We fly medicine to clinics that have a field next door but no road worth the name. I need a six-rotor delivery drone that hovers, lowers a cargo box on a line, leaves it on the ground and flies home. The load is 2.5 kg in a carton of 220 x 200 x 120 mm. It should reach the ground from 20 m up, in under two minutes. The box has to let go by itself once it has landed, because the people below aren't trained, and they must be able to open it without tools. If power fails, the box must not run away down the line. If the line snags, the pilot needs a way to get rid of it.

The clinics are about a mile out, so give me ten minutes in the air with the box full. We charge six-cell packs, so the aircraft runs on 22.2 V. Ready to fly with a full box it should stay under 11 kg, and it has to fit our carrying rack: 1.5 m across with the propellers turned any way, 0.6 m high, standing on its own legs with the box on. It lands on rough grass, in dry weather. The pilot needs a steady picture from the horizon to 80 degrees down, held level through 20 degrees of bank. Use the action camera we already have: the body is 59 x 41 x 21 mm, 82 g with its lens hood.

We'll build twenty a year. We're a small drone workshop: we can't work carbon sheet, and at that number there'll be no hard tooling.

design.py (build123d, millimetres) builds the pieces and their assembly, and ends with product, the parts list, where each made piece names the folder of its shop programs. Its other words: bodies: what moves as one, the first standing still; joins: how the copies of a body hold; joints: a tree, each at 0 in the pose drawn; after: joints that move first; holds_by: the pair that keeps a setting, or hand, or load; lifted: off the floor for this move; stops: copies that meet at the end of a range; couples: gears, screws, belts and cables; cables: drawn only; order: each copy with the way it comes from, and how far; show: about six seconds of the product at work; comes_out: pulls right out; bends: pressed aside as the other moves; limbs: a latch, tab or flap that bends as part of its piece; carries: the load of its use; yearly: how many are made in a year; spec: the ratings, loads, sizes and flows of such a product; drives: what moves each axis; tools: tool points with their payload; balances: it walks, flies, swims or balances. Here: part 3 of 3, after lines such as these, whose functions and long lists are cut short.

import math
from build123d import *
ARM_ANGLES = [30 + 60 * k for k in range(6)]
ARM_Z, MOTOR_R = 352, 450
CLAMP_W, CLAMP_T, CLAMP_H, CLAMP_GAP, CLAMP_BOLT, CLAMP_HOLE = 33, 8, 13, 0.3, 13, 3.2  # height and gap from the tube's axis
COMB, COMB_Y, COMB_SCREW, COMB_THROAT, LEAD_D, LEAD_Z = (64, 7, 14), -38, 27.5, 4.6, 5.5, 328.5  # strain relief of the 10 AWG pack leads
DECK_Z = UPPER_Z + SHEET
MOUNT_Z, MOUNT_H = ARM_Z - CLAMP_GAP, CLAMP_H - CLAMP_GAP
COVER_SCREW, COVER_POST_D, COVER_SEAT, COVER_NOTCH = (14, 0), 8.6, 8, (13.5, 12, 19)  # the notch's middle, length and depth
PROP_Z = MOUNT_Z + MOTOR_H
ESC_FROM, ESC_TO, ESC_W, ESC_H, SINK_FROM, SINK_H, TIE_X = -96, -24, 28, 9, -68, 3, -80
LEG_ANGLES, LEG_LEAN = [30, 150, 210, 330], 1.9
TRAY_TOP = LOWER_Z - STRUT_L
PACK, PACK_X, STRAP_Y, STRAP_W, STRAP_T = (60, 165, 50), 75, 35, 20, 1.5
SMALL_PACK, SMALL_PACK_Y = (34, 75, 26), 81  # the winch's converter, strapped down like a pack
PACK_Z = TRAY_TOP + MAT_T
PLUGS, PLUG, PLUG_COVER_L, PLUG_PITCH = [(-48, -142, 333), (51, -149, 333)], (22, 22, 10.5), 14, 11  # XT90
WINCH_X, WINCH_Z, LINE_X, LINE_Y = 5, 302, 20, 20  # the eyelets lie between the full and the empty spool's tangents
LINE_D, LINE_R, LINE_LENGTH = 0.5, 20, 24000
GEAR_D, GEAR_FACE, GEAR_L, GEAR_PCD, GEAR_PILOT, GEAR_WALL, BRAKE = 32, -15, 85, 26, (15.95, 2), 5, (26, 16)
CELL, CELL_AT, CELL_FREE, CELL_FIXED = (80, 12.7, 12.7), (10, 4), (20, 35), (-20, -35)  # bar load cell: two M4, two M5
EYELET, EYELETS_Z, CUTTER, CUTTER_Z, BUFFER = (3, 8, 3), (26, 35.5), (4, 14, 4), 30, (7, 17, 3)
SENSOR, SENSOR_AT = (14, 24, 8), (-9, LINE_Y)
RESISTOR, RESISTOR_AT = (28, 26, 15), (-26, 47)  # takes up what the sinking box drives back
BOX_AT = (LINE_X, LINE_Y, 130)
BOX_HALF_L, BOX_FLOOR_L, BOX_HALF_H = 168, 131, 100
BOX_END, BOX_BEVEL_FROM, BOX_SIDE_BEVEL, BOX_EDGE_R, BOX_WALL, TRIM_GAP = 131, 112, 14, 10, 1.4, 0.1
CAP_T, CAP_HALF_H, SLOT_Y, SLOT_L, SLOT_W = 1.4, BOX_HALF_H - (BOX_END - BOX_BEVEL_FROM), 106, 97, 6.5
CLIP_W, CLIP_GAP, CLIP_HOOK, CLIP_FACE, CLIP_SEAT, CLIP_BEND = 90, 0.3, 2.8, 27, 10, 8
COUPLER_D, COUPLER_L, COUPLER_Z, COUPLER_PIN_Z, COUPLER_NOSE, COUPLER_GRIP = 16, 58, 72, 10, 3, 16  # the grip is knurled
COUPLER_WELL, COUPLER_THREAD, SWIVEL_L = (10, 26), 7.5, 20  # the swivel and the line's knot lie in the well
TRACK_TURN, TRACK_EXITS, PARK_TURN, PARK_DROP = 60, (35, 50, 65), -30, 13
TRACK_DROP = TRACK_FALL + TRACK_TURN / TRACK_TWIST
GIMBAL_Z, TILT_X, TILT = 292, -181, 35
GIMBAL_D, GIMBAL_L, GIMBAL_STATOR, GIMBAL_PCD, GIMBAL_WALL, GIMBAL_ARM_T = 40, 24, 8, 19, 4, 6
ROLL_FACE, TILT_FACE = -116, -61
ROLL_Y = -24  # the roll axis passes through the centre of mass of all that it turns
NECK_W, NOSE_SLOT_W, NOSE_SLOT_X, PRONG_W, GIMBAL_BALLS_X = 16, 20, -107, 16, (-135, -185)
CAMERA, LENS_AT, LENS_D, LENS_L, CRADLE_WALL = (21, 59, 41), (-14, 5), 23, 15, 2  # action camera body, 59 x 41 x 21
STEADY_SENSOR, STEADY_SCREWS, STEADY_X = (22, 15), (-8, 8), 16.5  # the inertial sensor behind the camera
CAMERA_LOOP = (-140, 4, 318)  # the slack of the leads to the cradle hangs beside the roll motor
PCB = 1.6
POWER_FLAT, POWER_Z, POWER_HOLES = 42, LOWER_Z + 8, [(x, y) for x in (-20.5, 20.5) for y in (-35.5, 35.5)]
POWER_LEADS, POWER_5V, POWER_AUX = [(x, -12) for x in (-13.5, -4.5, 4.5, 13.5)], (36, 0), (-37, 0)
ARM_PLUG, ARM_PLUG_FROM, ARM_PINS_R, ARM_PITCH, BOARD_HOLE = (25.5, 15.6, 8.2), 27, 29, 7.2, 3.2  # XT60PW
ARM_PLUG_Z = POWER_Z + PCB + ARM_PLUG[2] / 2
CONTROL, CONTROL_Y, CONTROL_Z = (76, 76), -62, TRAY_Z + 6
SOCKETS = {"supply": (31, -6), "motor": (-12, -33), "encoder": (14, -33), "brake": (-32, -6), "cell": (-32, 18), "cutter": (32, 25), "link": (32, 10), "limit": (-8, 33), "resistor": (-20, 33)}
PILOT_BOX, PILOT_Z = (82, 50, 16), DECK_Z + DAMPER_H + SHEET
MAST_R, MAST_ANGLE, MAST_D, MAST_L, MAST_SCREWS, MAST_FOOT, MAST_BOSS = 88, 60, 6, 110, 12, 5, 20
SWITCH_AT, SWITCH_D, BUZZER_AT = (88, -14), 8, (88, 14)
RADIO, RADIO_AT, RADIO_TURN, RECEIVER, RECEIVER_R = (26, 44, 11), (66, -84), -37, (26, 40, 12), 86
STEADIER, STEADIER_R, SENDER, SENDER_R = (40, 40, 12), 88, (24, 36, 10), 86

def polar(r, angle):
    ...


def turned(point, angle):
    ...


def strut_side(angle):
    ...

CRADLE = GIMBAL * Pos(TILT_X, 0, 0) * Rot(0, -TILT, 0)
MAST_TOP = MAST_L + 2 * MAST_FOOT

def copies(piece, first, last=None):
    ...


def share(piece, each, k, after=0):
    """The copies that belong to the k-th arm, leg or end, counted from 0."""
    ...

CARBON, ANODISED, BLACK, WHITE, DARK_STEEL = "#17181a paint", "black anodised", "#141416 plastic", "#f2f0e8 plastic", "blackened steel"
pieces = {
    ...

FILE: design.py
    # Each machine screw that has no lock nut is set with medium threadlocker, which the joins leave out
    **{name: {"bought": size, "finish": DARK_STEEL} for size, names in {
        "ISO4762 M3x40": ["Hanger bolt"],
        "ISO4762 M3x35": ["Leg bolt"],
        "ISO4762 M3x32": ["Hub bolt"],
        "ISO4762 M3x30": ["Knee bolt"],
        "ISO4762 M3x22": ["Middle bolt"],
        "ISO4762 M3x20": ["Mount screw", "Spool screw"],
        "ISO4762 M3x18": ["Low bolt"],
        "ISO4762 M4x20": ["Winch screw"],
        "ISO7380 M3x6": ["Board screw"],
        "ISO7380 M3x8": ["Motor screw", "Cover screw", "Tray screw", "Stator screw", "Rotor screw"],
        "ISO7380 M3x10": ["Gearmotor screw", "Gimbal arm screw", "Mast screw"],
        "ISO7380 M3x12": ["Propeller screw"],
        "ISO7380 M5x12": ["Cell screw"],
        "ISO4026 M4x4": ["Shaft set screw"],
        "ISO10511 M3": ["Lock nut"],
        "ISO7089 M3": ["Washer"],
        "ISO7089 M4": ["Winch washer"],
        "TAPPING 2.9x16": ["Foot screw"],
        "TAPPING 2.9x9.5": ["Locator screw", "Comb screw", "Camera screw"],
        "TAPPING 2.2x6.5": ["Keeper screw", "Sensor screw"],
    }.items() for name in names},
}

# ---------------------------------------------------------------- wiring
RED_WIRE, BLACK_WIRE, SIGNAL_WIRE = "#b01c2c rubber", "black rubber", "#26262a rubber"


def lead(d, finish, corners, bend=None):
    """A cable on the frame along straight runs; each corner is rounded as widely as its runs allow, up to the radius bend."""
    points = [Vector(*p) for p in corners]
    runs = [b - a for a, b in zip(points, points[1:])]
    ways = [run.normalized() for run in runs]
    turns = [0, *(math.tan(math.radians(a.get_angle(b)) / 2) for a, b in zip(ways, ways[1:])), 0]
    room = [run.length / max(a + b, 0.01) for run, a, b in zip(runs, turns, turns[1:])]
    through = [(points[0], ways[0])]
    for k in range(1, len(points) - 1):
        back = turns[k] * min(room[k - 1], room[k], bend or 4 * d)
        through += [(points[k] - ways[k - 1] * back, ways[k - 1]), (points[k] + ways[k] * back, ways[k])]
    through.append((points[-1], ways[-1]))
    through = [a for a, b in zip(through, through[1:]) if (a[0] - b[0]).length > 0.3] + through[-1:]
    return {"d": d, "finish": finish, "through": [["frame", [round(v, 2) for v in p], [round(v, 3) for v in way]] for p, way in through]}


def arm_wiring(angle):
    """Supply and signal run through the tube and turn back into the speed controller; three phase leads loop out to the motor."""
    on_arm = lambda *points: [(*turned(p, angle), p[2]) for p in points]
    face, plug, low = MOTOR_R + ESC_TO, ARM_PLUG_FROM + ARM_PLUG[0], ARM_Z - CLAMP_H - ESC_H / 2 - 0.5
    wires = [lead(2.5, finish, on_arm((plug, y, ARM_PLUG_Z), (face + 8, y, ARM_PLUG_Z), (face + 8, y, low - 1), (face, y, low - 1)))
             for y, finish in ((-ARM_PITCH / 2, BLACK_WIRE), (ARM_PITCH / 2, RED_WIRE))]
    for k in (-1, 0, 1):
        x, y, (u, v) = MOTOR_R + COVER_NOTCH[0] - 0.5 - 3 * k, 9 + 2.9 * k, polar(20.5, 55 + 8.5 * k)
        wires.append(lead(2.8, BLACK_WIRE, on_arm((face, y, low + 2.5), (x, y, low + 2.5), (x + 6.5, 35, low + 1), (x + 6.5, 35, MOUNT_Z + 2.5), (MOTOR_R + u, v, MOUNT_Z + 2.5))))
    x, y = polar(1, angle)
    socket, out = ((0, 25 * y), (0, 37 * y)) if abs(x) < 0.1 else ((math.copysign(41, x), 40 * y), (math.copysign(51, x), 40 * y))
    inside = on_arm((22, 0, DECK_Z + 8), (22, 0, ARM_Z + 5), (100, 0, ARM_Z + 5), (140, 0, ARM_Z - 4), (380, -5.5, ARM_Z - 4), (face + 7, -5.5, ARM_Z - 4), (face + 7, -8, low), (face, -8, low))
    return wires + [lead(1.5, SIGNAL_WIRE, [(*socket, PILOT_Z + 5), (*out, PILOT_Z + 5), (*out, DECK_Z + 8), *inside])]


def pack_wiring(side, pole):
    """side -1 is the front pack, 1 the rear; pole -1 is plus, 1 minus. The lead loops out to its XT90, and runs back under the hub; the plus leads take up their slack in a bight."""
    x, y, z = PLUGS[side > 0]
    z, end, finish = z + pole * PLUG_PITCH / 2, PLUG[0] / 2 + PLUG_COVER_L, BLACK_WIRE if pole > 0 else RED_WIRE
    hole, lane = POWER_LEADS[1 - pole + (side > 0)], 3 * side
    loop = [(side * 86 + 5, -PACK[1] / 2, 277 + 4 * pole), (side * (106 + 2 * pole) + 5, -127, 284 + 7 * pole), (side * (97 + 2 * pole) + 2, y - 2, z), (x + side * end, y, z)]
    if pole > 0:
        way = [(1 + lane, y, z), (hole[0] + 3, -112, LEAD_Z + 5), (hole[0], -85, LEAD_Z)]
    else:
        way = [(2 + 2 * lane, y, z), (6 + lane, -102 - lane, LEAD_Z - 4.5), (53 + lane, -102 - lane, LEAD_Z - 4.5), (53 + lane, lane - 62, LEAD_Z), (hole[0], lane - 62, LEAD_Z)]
    return [lead(LEAD_D, finish, loop, 60), lead(LEAD_D, finish, [(x - side * end, y, z), *way, (*hole, LEAD_Z), (*hole, POWER_Z)], 3.05 * LEAD_D)]


def to_winch_board(d, finish, name, corners, shift=0, drop=0):
    x, y = SOCKETS[name]
    return lead(d, finish, [*corners, (x + shift, y + CONTROL_Y, corners[-1][2] - drop), (x + shift, y + CONTROL_Y, CONTROL_Z + PCB + 6)])


def to_camera(y, end):
    """From the gimbal controller down through the bracket's head, and in a slack loop to a point on the cradle's back."""
    way, x = polar(1, TILT), sum(GIMBAL_BALLS_X) / 2 + 6
    loop = [CAMERA_LOOP[0], CAMERA_LOOP[1] + y, CAMERA_LOOP[2]]
    return {"d": 1.5, "finish": SIGNAL_WIRE, "through": [
        ["frame", [STEADIER_FACE, y, STEADIER_Z], [-1, 0, 0]], ["frame", [x + 14, ROLL_Y + y + 6, STEADIER_Z], [-1, -0.6, -0.3]], ["frame", [x, ROLL_Y + y, 355], [0, 0, -1]],
        ["frame", [x, ROLL_Y + y, 338], [0, 0, -1]], ["frame", loop, [0, 0, -1]], ["camera", [round(v, 2) for v in (CRADLE * Pos(*end)).position], [-way[0], 0, -way[1]]]]}


def over_deck(start, out, end):
    return lead(2, SIGNAL_WIRE, [(*start, PILOT_Z + 11), (*out, PILOT_Z + 11), (*end[:2], PILOT_Z + 11), end])


# Rail 22.2 V, 57 A in hover, 124 A at full thrust and 160 A with all six motors at their peak: two 6S packs in parallel, each through an 80 A fuse, an anti-spark XT90-S (the main disconnect) and 10 AWG leads to its ideal diode on the power board.
#   Each rotor motor (27 A peak): its 40 A speed controller, fed by 16 AWG leads from an XT60 on the power board; throttle by a signal lead from the flight controller.
#   Gimbal controller and video transmitter (1 A): the power board's fused plug, switched by RUN. Roll motor and tilt motor: three phase leads each from the gimbal controller; a lead each for the gimbal sensor and the camera.
# Rail 5 V, 2 A: the power board's converter, to the flight controller, which feeds the satellite receiver, both radios and the buzzer, a lead each.
#   Stop: the latching arming switch puts this 5 V on the RUN wire, which is looped through the flight controller's plugs to both boards. Without RUN, and so also with the packs unplugged,
#   the six throttle signals are cut, transistors open the supplies of gimbal, winch motor, brake coil and cutter, and the brake sets.
# Rail 12 V, 6.3 A: the winch converter, fed by a plug with a 7.5 A fuse on the power board, through an XT30 to the winch board, with a fuse each for drive (5 A), cutter (3 A) and logic (1 A).
#   Braking resistor: a transistor on the winch board puts it across this rail above 13 V.
#   Gearmotor: an H-bridge whose shunt and comparators limit it to 3.6 A and report its current, and which brakes by shorting it. Winch brake (0.2 A): two transistors in series, one of them on RUN.
#   Line cutter (2 A, pulsed): an upper transistor that needs RUN and the flight controller's ARM wire, and a lower one that the winch board fires.
# Rail 5 V, 1 A: the winch board's converter, for the encoder, the load cell's amplifier and the limit sensor, a lead each.
GEAR_BACK, GEAR_UNDER, SOCKET_Z, GIMBAL_TOP = GEAR_FACE - GEAR_L, WINCH_Z - GEAR_D / 2, POWER_Z + PCB + 6, GIMBAL_Z + GIMBAL_D / 2
STEADIER_FACE, STEADIER_Z, PHASES = -STEADIER_R - STEADIER[0] / 2, DECK_Z + STEADIER[2] / 2, (-1.3, 0, 1.3)
SWIVEL_TOP, LINE_EXIT = BOX_AT[2] + COUPLER_Z + COUPLER_L - COUPLER_WELL[1] + SWIVEL_L, [LINE_X, LINE_Y, TRAY_TOP + EYELETS_Z[0]]
cables = [
    *[wire for angle in ARM_ANGLES for wire in arm_wiring(angle)],
    *[wire for side in (-1, 1) for pole in (-1, 1) for wire in pack_wiring(side, pole)],
    lead(2, RED_WIRE, [(*POWER_5V, SOCKET_Z), (*POWER_5V, 373), (56, 0, 373), (56, 0, 387), (41, 0, 387)]),
    lead(2, RED_WIRE, [(*POWER_AUX, SOCKET_Z), (*POWER_AUX, STEADIER_Z), (STEADIER_FACE + STEADIER[0], 0, STEADIER_Z)]),
    lead(2, SIGNAL_WIRE, [(SWITCH_AT[0] - 3, SWITCH_AT[1], 350), (74, -14, 350), (50, -6, 360), (28, -6, 360), (28, -6, 375), (52, -6, 375), (52, -6, 389), (41, -6, 389)]),
    lead(2, SIGNAL_WIRE, [(41, 12, 395), (56, 12, 395), (*polar(MAST_R - 12, MAST_ANGLE), 400), (*polar(MAST_R - 12, MAST_ANGLE), DECK_Z + MAST_TOP)]),
    over_deck((41, -12), (56, -12), (*RADIO_AT, DECK_Z + RADIO[2])),
    over_deck((-41, -12), (-56, -12), (-46, -68, DECK_Z + RECEIVER[2])),
    over_deck((-41, 0), (-56, 0), (-76, -6, DECK_Z + STEADIER[2])),
    over_deck((41, 5), (64, 5), (*BUZZER_AT, DECK_Z + 8)),
    lead(2, SIGNAL_WIRE, [(-80, 12, DECK_Z + STEADIER[2]), (-80, 12, 390), (-46, 68, 390), (-46, 68, DECK_Z + SENDER[2])]),
    *[lead(1.2, SIGNAL_WIRE, [(STEADIER_FACE, k - 10, STEADIER_Z), (ROLL_FACE - 5, k - 10, STEADIER_Z), (ROLL_FACE - 5, ROLL_Y + k, 360), (ROLL_FACE - 5, ROLL_Y + k, GIMBAL_TOP)]) for k in PHASES],

    *[{"d": 1.2, "finish": SIGNAL_WIRE, "through": [["frame", [STEADIER_FACE, k - 16, STEADIER_Z], [-1, 0, 0]], ["frame", [-138, k - 30, 376], [-1, -0.8, 0]], ["frame", [-164, k - 58, 348], [-0.3, -0.2, -1]],
                                                  ["gimbal arm", [TILT_X, TILT_FACE + 4 + k, GIMBAL_TOP], [0, 0, -1]]]} for k in PHASES],
    to_camera(2, (STEADY_X + PCB + 3, -4, 0)), to_camera(-2, (CAMERA[0] / 2, -15, 0)),
    to_winch_board(2, SIGNAL_WIRE, "link", [(12, -25, 390), (12, -38, 390), (12, -38, 375), (12, -21, 375), (12, -21, 360), (32, -80, 360), (32, -80, 290)]),
    to_winch_board(2.5, RED_WIRE, "motor", [(WINCH_X, GEAR_BACK + 14, GEAR_UNDER + 1), (WINCH_X, GEAR_BACK + 14, 277)], drop=12),
    to_winch_board(2, SIGNAL_WIRE, "encoder", [(WINCH_X, GEAR_BACK + 5, GEAR_UNDER + 2), (WINCH_X, GEAR_BACK + 5, 277)], drop=12),
    to_winch_board(2, RED_WIRE, "brake", [(WINCH_X, GEAR_BACK - 10, GEAR_UNDER + 3), (WINCH_X, GEAR_BACK - 10, 275)], drop=8),
    to_winch_board(2, SIGNAL_WIRE, "cell", [(CELL_AT[0] - CELL[0] / 2, CELL_AT[1], 329), (-39, CELL_AT[1], 329), (-39, CELL_AT[1], 305), (-37, -30, 290)]),
    to_winch_board(2, RED_WIRE, "cutter", [(LINE_X, LINE_Y - CUTTER[1] / 2, TRAY_TOP + CUTTER_Z + 2), (LINE_X, -10, TRAY_TOP + CUTTER_Z + 2)], drop=8),
    to_winch_board(2, SIGNAL_WIRE, "limit", [(SENSOR_AT[0], SENSOR_AT[1] - SENSOR[1] / 2, 243), (SENSOR_AT[0], 0, 243), (SENSOR_AT[0], -16, 262)]),
    to_winch_board(2, RED_WIRE, "resistor", [(RESISTOR_AT[0], RESISTOR_AT[1] - RESISTOR[1] / 2, 246), (RESISTOR_AT[0], 0, 246), (RESISTOR_AT[0], -16, 262)]),
    *[lead(2, finish, [(x - 17, 26, SOCKET_Z), (x - 17, 26, 360), (x, 72, 360), (x, 72, PACK_Z + SMALL_PACK[2])]) for x, finish in ((30, RED_WIRE), (34, BLACK_WIRE))],
    *[to_winch_board(2, finish, "supply", [(x, SMALL_PACK_Y - SMALL_PACK[0] / 2, 258), (x, 54, 258), (x + 5, 44, 268 + x - 32), (x + 7, -58, 268 + x - 32)], x - 32) for x, finish in ((30, RED_WIRE), (34, BLACK_WIRE))],
    {"d": LINE_D, "finish": "#d8d4c0 plastic", "through": [["frame", [WINCH_X + LINE_R - 0.4, LINE_Y, WINCH_Z - 4], [-0.2, 0, -1]], ["frame", [LINE_X, LINE_Y, TRAY_TOP + EYELETS_Z[1]], [0, 0, -1]],
                                                         ["frame", LINE_EXIT, [0, 0, -1]], ["coupler", [LINE_X, LINE_Y, SWIVEL_TOP], [0, 0, -1]]]},
]

# ---------------------------------------------------------------- order of assembly
ABOVE, BELOW, NEAR, FAR, FRONT, BACK = [0, 0, 1], [0, 0, -1], [0, -1, 0], [0, 1, 0], [-1, 0, 0], [1, 0, 0]
KEYED = [(k, k) for k in range(1, 13)] + [(25 + 2 * k, 13 + k) for k in range(6)]  # clamp half and its dowel


def put(names, way=None, travel=60, **more):
    return {"put": [names] if isinstance(names, str) else names, **({"from": way, "travel": travel} if way else {}), **more}


def arm_tube(angle):
    bare = [a for a in ARM_ANGLES if a not in LEG_ANGLES]
    return f"Leg arm tube-{LEG_ANGLES.index(angle) + 1}" if angle in LEG_ANGLES else f"Arm tube-{bare.index(angle) + 1}"


def keyed_clamp(half, dowel, pressed_from):
    name = f"keyed clamp {dowel}"
    return [{"group": name, "steps": [put(f"Tube clamp-{half}"), put(f"Clamp dowel-{dowel}", pressed_from, 20)]}, put(f"@{name}", ABOVE)]


def arm_steps(k):
    return {"group": f"arm {k + 1}", "steps": [
        put(share("Motor mount", 1, k)),
        put(share("Motor base", 1, k) + share("Motor winding", 1, k) + share("Motor bearing", 2, k) + share("Motor bell", 1, k), ABOVE),
        put(share("Motor screw", 4, k), BELOW),
        put(arm_tube(ARM_ANGLES[k]), ABOVE),
        *keyed_clamp(*KEYED[12 + k], ABOVE), put(share("Tube clamp", 2, k, 24)[1], ABOVE),
        put(share("Mount screw", 4, k), ABOVE),
        put(share("Speed controller", 1, k) + share("Controller heat sink", 1, k), BELOW),
        put(share("Cable tie", 1, k), in_place="tied"),
        put(share("Mount cover", 1, k), BELOW), put(share("Cover screw", 1, k), BELOW)]}


def leg_plates(k):
    return share(("Light leg plate", "Dark leg plate")[k % 2], 2, k // 2)


def leg_steps(k):
    left, right = ([*polar(1, LEG_ANGLES[k] + turn), 0] for turn in (-90, 90))
    levels = ("Knee", "Middle", "Low")
    return [
        put(share("Leg clamp", 2, 2 * k), left), put(share("Leg clamp", 2, 2 * k + 1), right),
        put(leg_plates(k)[0], left), put([f"{level} spacer-{k + 1}" for level in levels], right), put(leg_plates(k)[1], right),
        put(share("Leg bolt", 4, k) + [f"{level} bolt-{k + 1}" for level in levels], left), put(share("Lock nut", 7, k), right),
        put(share("Foot", 1, k), BELOW), put(share("Foot screw", 1, k), left)]


def cap_steps(k):
    """The clips are bonded while they sit in their slots, which takes up the shells' scatter."""
    s = (1, -1)[k]
    return [{"group": f"cap {k + 1}", "steps": [put(f"End cap-{k + 1}"), put(share("Carton block", 2, k), [0, -s, 0])]},
            put(f"@cap {k + 1}", [0, s, 0]), put(f"Cap clip-{2 * k + 1}", [0, 0.8 * s, -1]), put(f"Cap clip-{2 * k + 2}", [0, 0.8 * s, 1])]


BEHIND_CAMERA = [polar(1, TILT)[0], 0, polar(1, TILT)[1]]
order = [
    put("Lower plate-1"),
    put(copies("Clinch nut", 1, 24) + copies("Tall standoff", 1, 4), BELOW, 20),
    put("Lead comb-1", BELOW), put(copies("Comb screw", 1, 2), ABOVE), put(copies("Gimbal damper", 1, 4), ABOVE),
    put("Cell shim-1", BELOW), put("Load cell-1", BELOW), put(copies("Cell screw", 1, 2), ABOVE),
    {"group": "power board", "steps": [put("Power board-1"), put(copies("Arm connector", 1, 6), ABOVE)]},
    put("@power board", ABOVE), put(copies("Board screw", 1, 4), ABOVE),
    *[step for pair in KEYED[:12] for step in keyed_clamp(*pair, BELOW)],
    # A bench jig carries the arms' outer ends until the hub bolts are in
    *[step for k in range(6) for step in (arm_steps(k), put(f"@arm {k + 1}", ABOVE, 100))],
    put(copies("Tube clamp", 13, 24), ABOVE),
    {"group": "deck", "steps": [put("Upper plate-1"), put(copies("Clinch nut", 25, 26), BELOW), put(copies("Damper", 1, 4), ABOVE), put("Arming switch-1", ABOVE)]},
    put("@deck", ABOVE), put(copies("Hub bolt", 1, 24), ABOVE),
    put("Damped plate-1", ABOVE),
    put(["Flight controller-1", "Telemetry radio-1", "Control receiver-1", "Gimbal controller-1", "Video transmitter-1", "Buzzer-1", "Mast socket-1"], ABOVE),
    put(copies("Mast screw", 1, 2), ABOVE, 100), put("Mast-1", ABOVE, 100), put("Mast socket-2", ABOVE), put("Satellite receiver-1", ABOVE),
    *[step for k in range(4) for step in leg_steps(k)],
    put(copies("Hanger", 1, 4), BELOW, 40), put(copies("Hanger", 5, 8), ABOVE), put(copies("Hanger plate", 1, 4), BELOW, 40), put(copies("Hanger plate", 5, 8), ABOVE),
    put([f"Hanger bolt-{2 * k + (1 if strut_side(a) > 0 else 2)}" for k, a in enumerate(LEG_ANGLES)], ABOVE), put(copies("Lock nut", 29, 32), BELOW, 30),
    {"group": "gimbal", "steps": [
        put("Gimbal bracket-1"), put(["Gimbal stator-1", "Gimbal rotor-1"], FRONT), put(copies("Stator screw", 1, 4), BACK),
        put("Gimbal arm-1", FRONT, 90), put(copies("Gimbal arm screw", 1, 4), FRONT, 90),
        {"group": "cradle", "steps": [
            put("Cradle-1"), put(["Gimbal stator-2", "Gimbal rotor-2"], NEAR), put(copies("Rotor screw", 1, 4), FAR, 100),
            put("Gimbal sensor-1", BEHIND_CAMERA), put(copies("Sensor screw", 1, 2), BEHIND_CAMERA), put(["Camera-1", "Camera lens-1"], FAR, 100),
            {"group": "camera clamp", "steps": [put("Camera clamp-1"), put("Camera pad-1", NEAR)]}, put("@camera clamp", FAR), put(copies("Camera screw", 1, 2), FAR)]},
        put("@cradle", FRONT), put(copies("Gimbal arm screw", 5, 8), NEAR)]},
    put("@gimbal", path=[[0, 0, 5], [-150, 0, 0]]),
    {"group": "winch", "steps": [
        put("Winch frame-1"), put(["Gearmotor-1", "Gearmotor shaft-1", "Winch brake-1"], NEAR),
        put(copies("Washer", 1, 4), path=[[0, 4, 0], [0, 0, -60]]), put(copies("Gearmotor screw", 1, 4), path=[[0, 13, 0], [0, 0, -60]]),
        {"group": "spool", "steps": [put("Spool-1"), put("Line-1", in_place="wound")]}, put("@spool", BELOW),
        {"group": "shaft", "steps": [put("Spool shaft-1"), put(["Bearing outer ring-1", "Bearing inner ring-1"], FAR), put("Bearing spacer-1", FAR), put("Shaft clip-1", FRONT)]},
        put("@shaft", FAR), put(["Spool screw-1", "Shaft set screw-1"], BELOW), put("Line keeper-1", FRONT), put(copies("Keeper screw", 1, 2), FRONT)]},
    put("@winch", BELOW, 350), put(copies("Winch washer", 1, 2), BELOW, 350), put(copies("Winch screw", 1, 2), BELOW, 350),
    {"group": "tray", "steps": [
        put("Tray-1"), put(copies("Standoff", 1, 4), BELOW), put("Winch board-1", ABOVE), put(copies("Board screw", 5, 8), ABOVE),
        {"group": "dock", "steps": [put("Locator-1"), put("Line guide-1", BELOW), put("Buffer-1", BELOW), put("Line guide-2", ABOVE), put("Line cutter-1", NEAR)]},
        put("@dock", ABOVE), put(["Limit sensor-1", "Braking resistor-1", "Short mat-1", *copies("Long mat", 1, 2)], ABOVE), put("Winch converter-1", ABOVE),
        put(copies("Locator screw", 1, 2) + copies("Pad", 1, 4), BELOW), put("Short strap-1", in_place="wound"),
        put(copies("Strut", 1, 4), ABOVE), put(copies("Tray screw", 1, 4), BELOW)]},
    put("@tray", BELOW, 350),
    put([f"Hanger bolt-{2 * k + (2 if strut_side(a) > 0 else 1)}" for k, a in enumerate(LEG_ANGLES)], ABOVE),
    put(copies("Flight pack", 1, 2), FAR, 250), put(copies("Pack strap", 1, 4), in_place="wound"),
    *[put(share("Pack connector", 1, k) + share("Plug cover", 2, k), NEAR) for k in range(2)],
    {"group": "box", "steps": [
        put("Box top-1"), put("Socket-1", BELOW, 120), put(copies("Seam rail", 1, 2), BELOW), put("Box bottom-1", BELOW), *cap_steps(0), *cap_steps(1),
        {"group": "coupler", "steps": [put("Coupler-1"), put("Coupler pin-1", BACK), put("Swivel-1", ABOVE)]},
        put("@coupler", path=[[0, 0, -TRACK_DROP], [0, 0, 80]], lead=TRACK_DROP * 360 / TRACK_TURN, at=list(BOX_AT))]},
    put("@box", BELOW, 300),
    put(copies("Propeller CCW", 1, 3) + copies("Propeller CW", 1, 3), ABOVE), put(copies("Propeller cap", 1, 6), ABOVE), put(copies("Propeller screw", 1, 12), ABOVE),
]

# ---------------------------------------------------------------- joins
joins = [
    *[[nut, "Lower plate-1", "press"] for nut in copies("Clinch nut", 1, 24) + copies("Tall standoff", 1, 4)],
    *[[nut, "Upper plate-1", "press"] for nut in copies("Clinch nut", 25, 26)], ["Arming switch-1", "Upper plate-1", "glue"],
    *[[nut, "Tray-1", "press"] for nut in copies("Standoff", 1, 4)],
    *[[half, arm_tube(a), "clamp"] for k, a in enumerate(ARM_ANGLES) for after in (0, 12, 24) for half in share("Tube clamp", 2, k, after)],
    *[[f"Clamp dowel-{dowel}", f"Tube clamp-{half}", "press"] for half, dowel in KEYED],
    *[[half, arm_tube(a), "clamp"] for k, a in enumerate(LEG_ANGLES) for half in share("Leg clamp", 4, k) + [f"Hanger-{k + 1}", f"Hanger-{k + 5}"]],
    *[[f"Arm connector-{k}", "Power board-1", "solder"] for k in range(1, 7)],  # only the socket half is soldered; the plug half is on the arm's leads
    # Cable ties ratchet shut and straps close by hook and loop; neither is knotted
    *[[f"Cable tie-{k}", f"Speed controller-{k}", "tie"] for k in range(1, 7)],
    *[[f"Pack strap-{k + 1}", f"Flight pack-{k // 2 + 1}", "tie"] for k in range(4)], ["Short strap-1", "Winch converter-1", "tie"],
    # Foam and electronics stick by double-sided tape, which peels off for a change
    *[[f"Speed controller-{k}", f"Motor mount-{k}", "glue"] for k in range(1, 7)],
    *[[part, "Tray-1", "glue"] for part in copies("Pad", 1, 4) + copies("Long mat", 1, 2) + ["Short mat-1", "Limit sensor-1", "Braking resistor-1"]],
    *[[part, "Upper plate-1", "glue"] for part in ("Telemetry radio-1", "Control receiver-1", "Gimbal controller-1", "Video transmitter-1", "Buzzer-1")],
    ["Flight controller-1", "Damped plate-1", "glue"], ["Satellite receiver-1", "Mast socket-2", "glue"],
    ["Buffer-1", "Locator-1", "glue"], ["Camera pad-1", "Camera clamp-1", "glue"],
    *[[ball, plate, "snap"] for ball in copies("Damper", 1, 4) for plate in ("Upper plate-1", "Damped plate-1")],
    *[[ball, plate, "snap"] for ball in copies("Gimbal damper", 1, 4) for plate in ("Lower plate-1", "Gimbal bracket-1")],
    ["Mast-1", "Mast socket-1", "glue"], ["Mast-1", "Mast socket-2", "glue"],
    ["Bearing outer ring-1", "Winch frame-1", "press"], ["Bearing inner ring-1", "Spool shaft-1", "press"], ["Line-1", "Spool-1", "linked"],
    *[[part, "Locator-1", "glue"] for part in ("Line guide-1", "Line guide-2", "Line cutter-1")], ["Coupler pin-1", "Coupler-1", "press"], ["Camera lens-1", "Camera-1", "press"],
    *[[rail, shell, "glue"] for rail in copies("Seam rail", 1, 2) for shell in ("Box top-1", "Box bottom-1")],
    ["Socket-1", "Box top-1", "glue"], *[[f"{part}-{k + 1}", f"End cap-{k // 2 + 1}", "glue"] for part in ("Cap clip", "Carton block") for k in range(4)],
]

PAY_OUT = math.radians(LINE_R)  # mm of line for each degree of the full spool; it falls by half toward the core
ROTOR_NAMES = [f"rotor {k + 1}" for k in range(6)]
ENDS, LEVELS = (("far", 1), ("near", -1)), (("lower", -1), ("upper", 1))


def spin(degrees):
    return {name: degrees * (-1) ** k for k, name in enumerate(ROTOR_NAMES)}


product = {
    "name": "Six-rotor delivery drone",
    "yearly": 20,
    "balances": True,
    "pieces": pieces,
    "bodies": {
        "frame": ["Lower plate-1"],
        **{name: [f"Motor bell-{k + 1}", f"Propeller {('CCW', 'CW')[k % 2]}-{k // 2 + 1}", f"Propeller cap-{k + 1}", *share("Propeller screw", 2, k)] for k, name in enumerate(ROTOR_NAMES)},
        "spool": ["Spool-1", "Line-1", "Spool shaft-1", "Spool screw-1", "Bearing spacer-1", "Shaft clip-1", "Shaft set screw-1", "Gearmotor shaft-1", "Bearing inner ring-1"],
        "coupler": ["Coupler-1", "Coupler pin-1", "Swivel-1"],
        "box": ["Box bottom-1", "Box top-1", "Socket-1", *copies("Seam rail", 1, 2)],
        **{f"{end} cap": [f"End cap-{k + 1}", *share("Cap clip", 2, k), *share("Carton block", 2, k)] for k, (end, _) in enumerate(ENDS)},
        "gimbal arm": ["Gimbal arm-1", "Gimbal rotor-1", "Gimbal stator-2", *copies("Gimbal arm screw", 1, 8)],
        "camera": ["Cradle-1", "Gimbal rotor-2", "Camera-1", "Camera lens-1", "Camera clamp-1", "Camera pad-1", "Gimbal sensor-1",
                   *copies("Rotor screw", 1, 4), *copies("Camera screw", 1, 2), *copies("Sensor screw", 1, 2)],
    },
    "joins": joins,
    "joints": [
        *[{"name": name, "type": "hinge", "on": "frame", "moves": name, "at": [*polar(MOTOR_R, a), PROP_Z], "axis": ABOVE} for name, a in zip(ROTOR_NAMES, ARM_ANGLES)],
        # "lifted": the line is paid out in hover
        {"name": "winch", "type": "hinge", "on": "frame", "moves": "spool", "at": [WINCH_X, LINE_Y, WINCH_Z], "axis": FAR, "range": [0, round(LINE_LENGTH / PAY_OUT)], "lifted": True},
        {"name": "line", "type": "cord", "on": "frame", "moves": "coupler", "at": LINE_EXIT, "axis": BELOW, "range": [0, LINE_LENGTH], "lifted": True},
        {"name": "unlock", "type": "screw", "on": "coupler", "moves": "box", "at": list(BOX_AT), "axis": ABOVE, "pitch": TRACK_DROP * 360 / TRACK_TURN, "range": [0, TRACK_TURN],
         "after": {"winch": 85}, "holds_by": "load", "comes_out": True},
        *[{"name": f"{end} cap", "type": "slide", "on": "box", "moves": f"{end} cap", "at": [BOX_AT[0], BOX_AT[1] + s * BOX_END, BOX_AT[2]], "axis": [0, s, 0], "range": [0, 60],
           "after": {f"{end} {level} clip": CLIP_BEND for level, _ in LEVELS}, "comes_out": True} for end, s in ENDS],
        {"name": "camera roll", "type": "hinge", "on": "frame", "moves": "gimbal arm", "at": [ROLL_FACE, ROLL_Y, GIMBAL_Z], "axis": BACK, "range": [-25, 25]},
        {"name": "camera tilt", "type": "hinge", "on": "gimbal arm", "moves": "camera", "at": [TILT_X, TILT_FACE, GIMBAL_Z], "axis": FAR, "range": [TILT - 90, TILT + 20]},
    ],
    "limbs": [{"name": f"{end} {level} clip", "of": f"Cap clip-{2 * k + j + 1}", "box": [[-CLIP_W, SLOT_Y - 2, -BOX_HALF_H - 3], [CLIP_W, BOX_END + 3, -CAP_HALF_H - 0.5]],
               "at": [BOX_AT[0], BOX_AT[1] + s * (BOX_END + CAP_T / 2), BOX_AT[2] + up * CAP_HALF_H], "axis": [-s * up, 0, 0], "range": [0, CLIP_BEND]}
              for k, (end, s) in enumerate(ENDS) for j, (level, up) in enumerate(LEVELS)],
    "stops": [*[{"joint": f"{end} cap", "at": 0, "between": [f"End cap-{k + 1}", "Box bottom-1"]} for k, (end, _) in enumerate(ENDS)],
              {"joint": "unlock", "at": 0, "between": ["Coupler pin-1", "Socket-1"]}],
    "couples": [{"follows": "line", "drive": "winch", "ratio": PAY_OUT, "drum": "Spool-1"}],
    "bends": [["Line keeper-1", "Line-1"]],
    "drives": [  # rotors: 19 A rated, 27 A peak; winch: 2.6 A and 3.6 A, 0.45 m/s under its load on the full spool
        *[{"joint": name, "by": [f"Motor base-{k + 1}", f"Motor bell-{k + 1}"], "rated": 0.45, "peak": 0.62, "speed": 36000} for k, name in enumerate(ROTOR_NAMES)],
        {"joint": "winch", "by": ["Gearmotor-1", "Gearmotor shaft-1"], "rated": 0.8, "peak": 1.1, "speed": 1300, "brake": True},
        *[{"joint": name, "by": [f"Gimbal stator-{k}", f"Gimbal rotor-{k}"], "rated": 0.08, "peak": 0.12, "speed": 200} for k, name in ((1, "camera roll"), (2, "camera tilt"))],
    ],
    "tools": [{"on": "Box bottom-1", "at": [*BOX_AT[:2], BOX_AT[2] - BOX_HALF_H + BOX_WALL], "payload_kg": 2.5}],
    "carries": [{"on": ["Box bottom-1"], "newtons": 25}],
    "cables": cables,  # a signal lead is several cores in one sleeve
    "order": order,
    "show": [
        {"move": {**spin(540), "camera tilt": 40, "camera roll": 15}, "seconds": 0.75, "steady": True},
        {"move": {**spin(1080), "camera tilt": TILT - 90, "camera roll": 0}, "seconds": 0.75, "steady": True},
        {"move": {**spin(2160), "winch": 1440}, "seconds": 1.5, "steady": True},
        {"move": {**spin(2700), "winch": 1440 + round(TRACK_DROP / PAY_OUT), "unlock": TRACK_TURN, "near lower clip": CLIP_BEND, "near upper clip": CLIP_BEND}, "seconds": 0.75, "steady": True},
        {"move": {**spin(3060), "near cap": 60}, "seconds": 0.5, "steady": True},
        {"move": {**spin(3420), "near cap": 0}, "seconds": 0.5, "steady": True},
        {"move": {**spin(3780), "winch": 1440, "unlock": 0, "near lower clip": 0, "near upper clip": 0}, "seconds": 0.5, "steady": True},
        {"move": {**spin(4680), "winch": 0, "camera tilt": 0}, "seconds": 1.25, "steady": True},
    ],
    "spec": {"grams": 6300, "volts": 22.2},
}
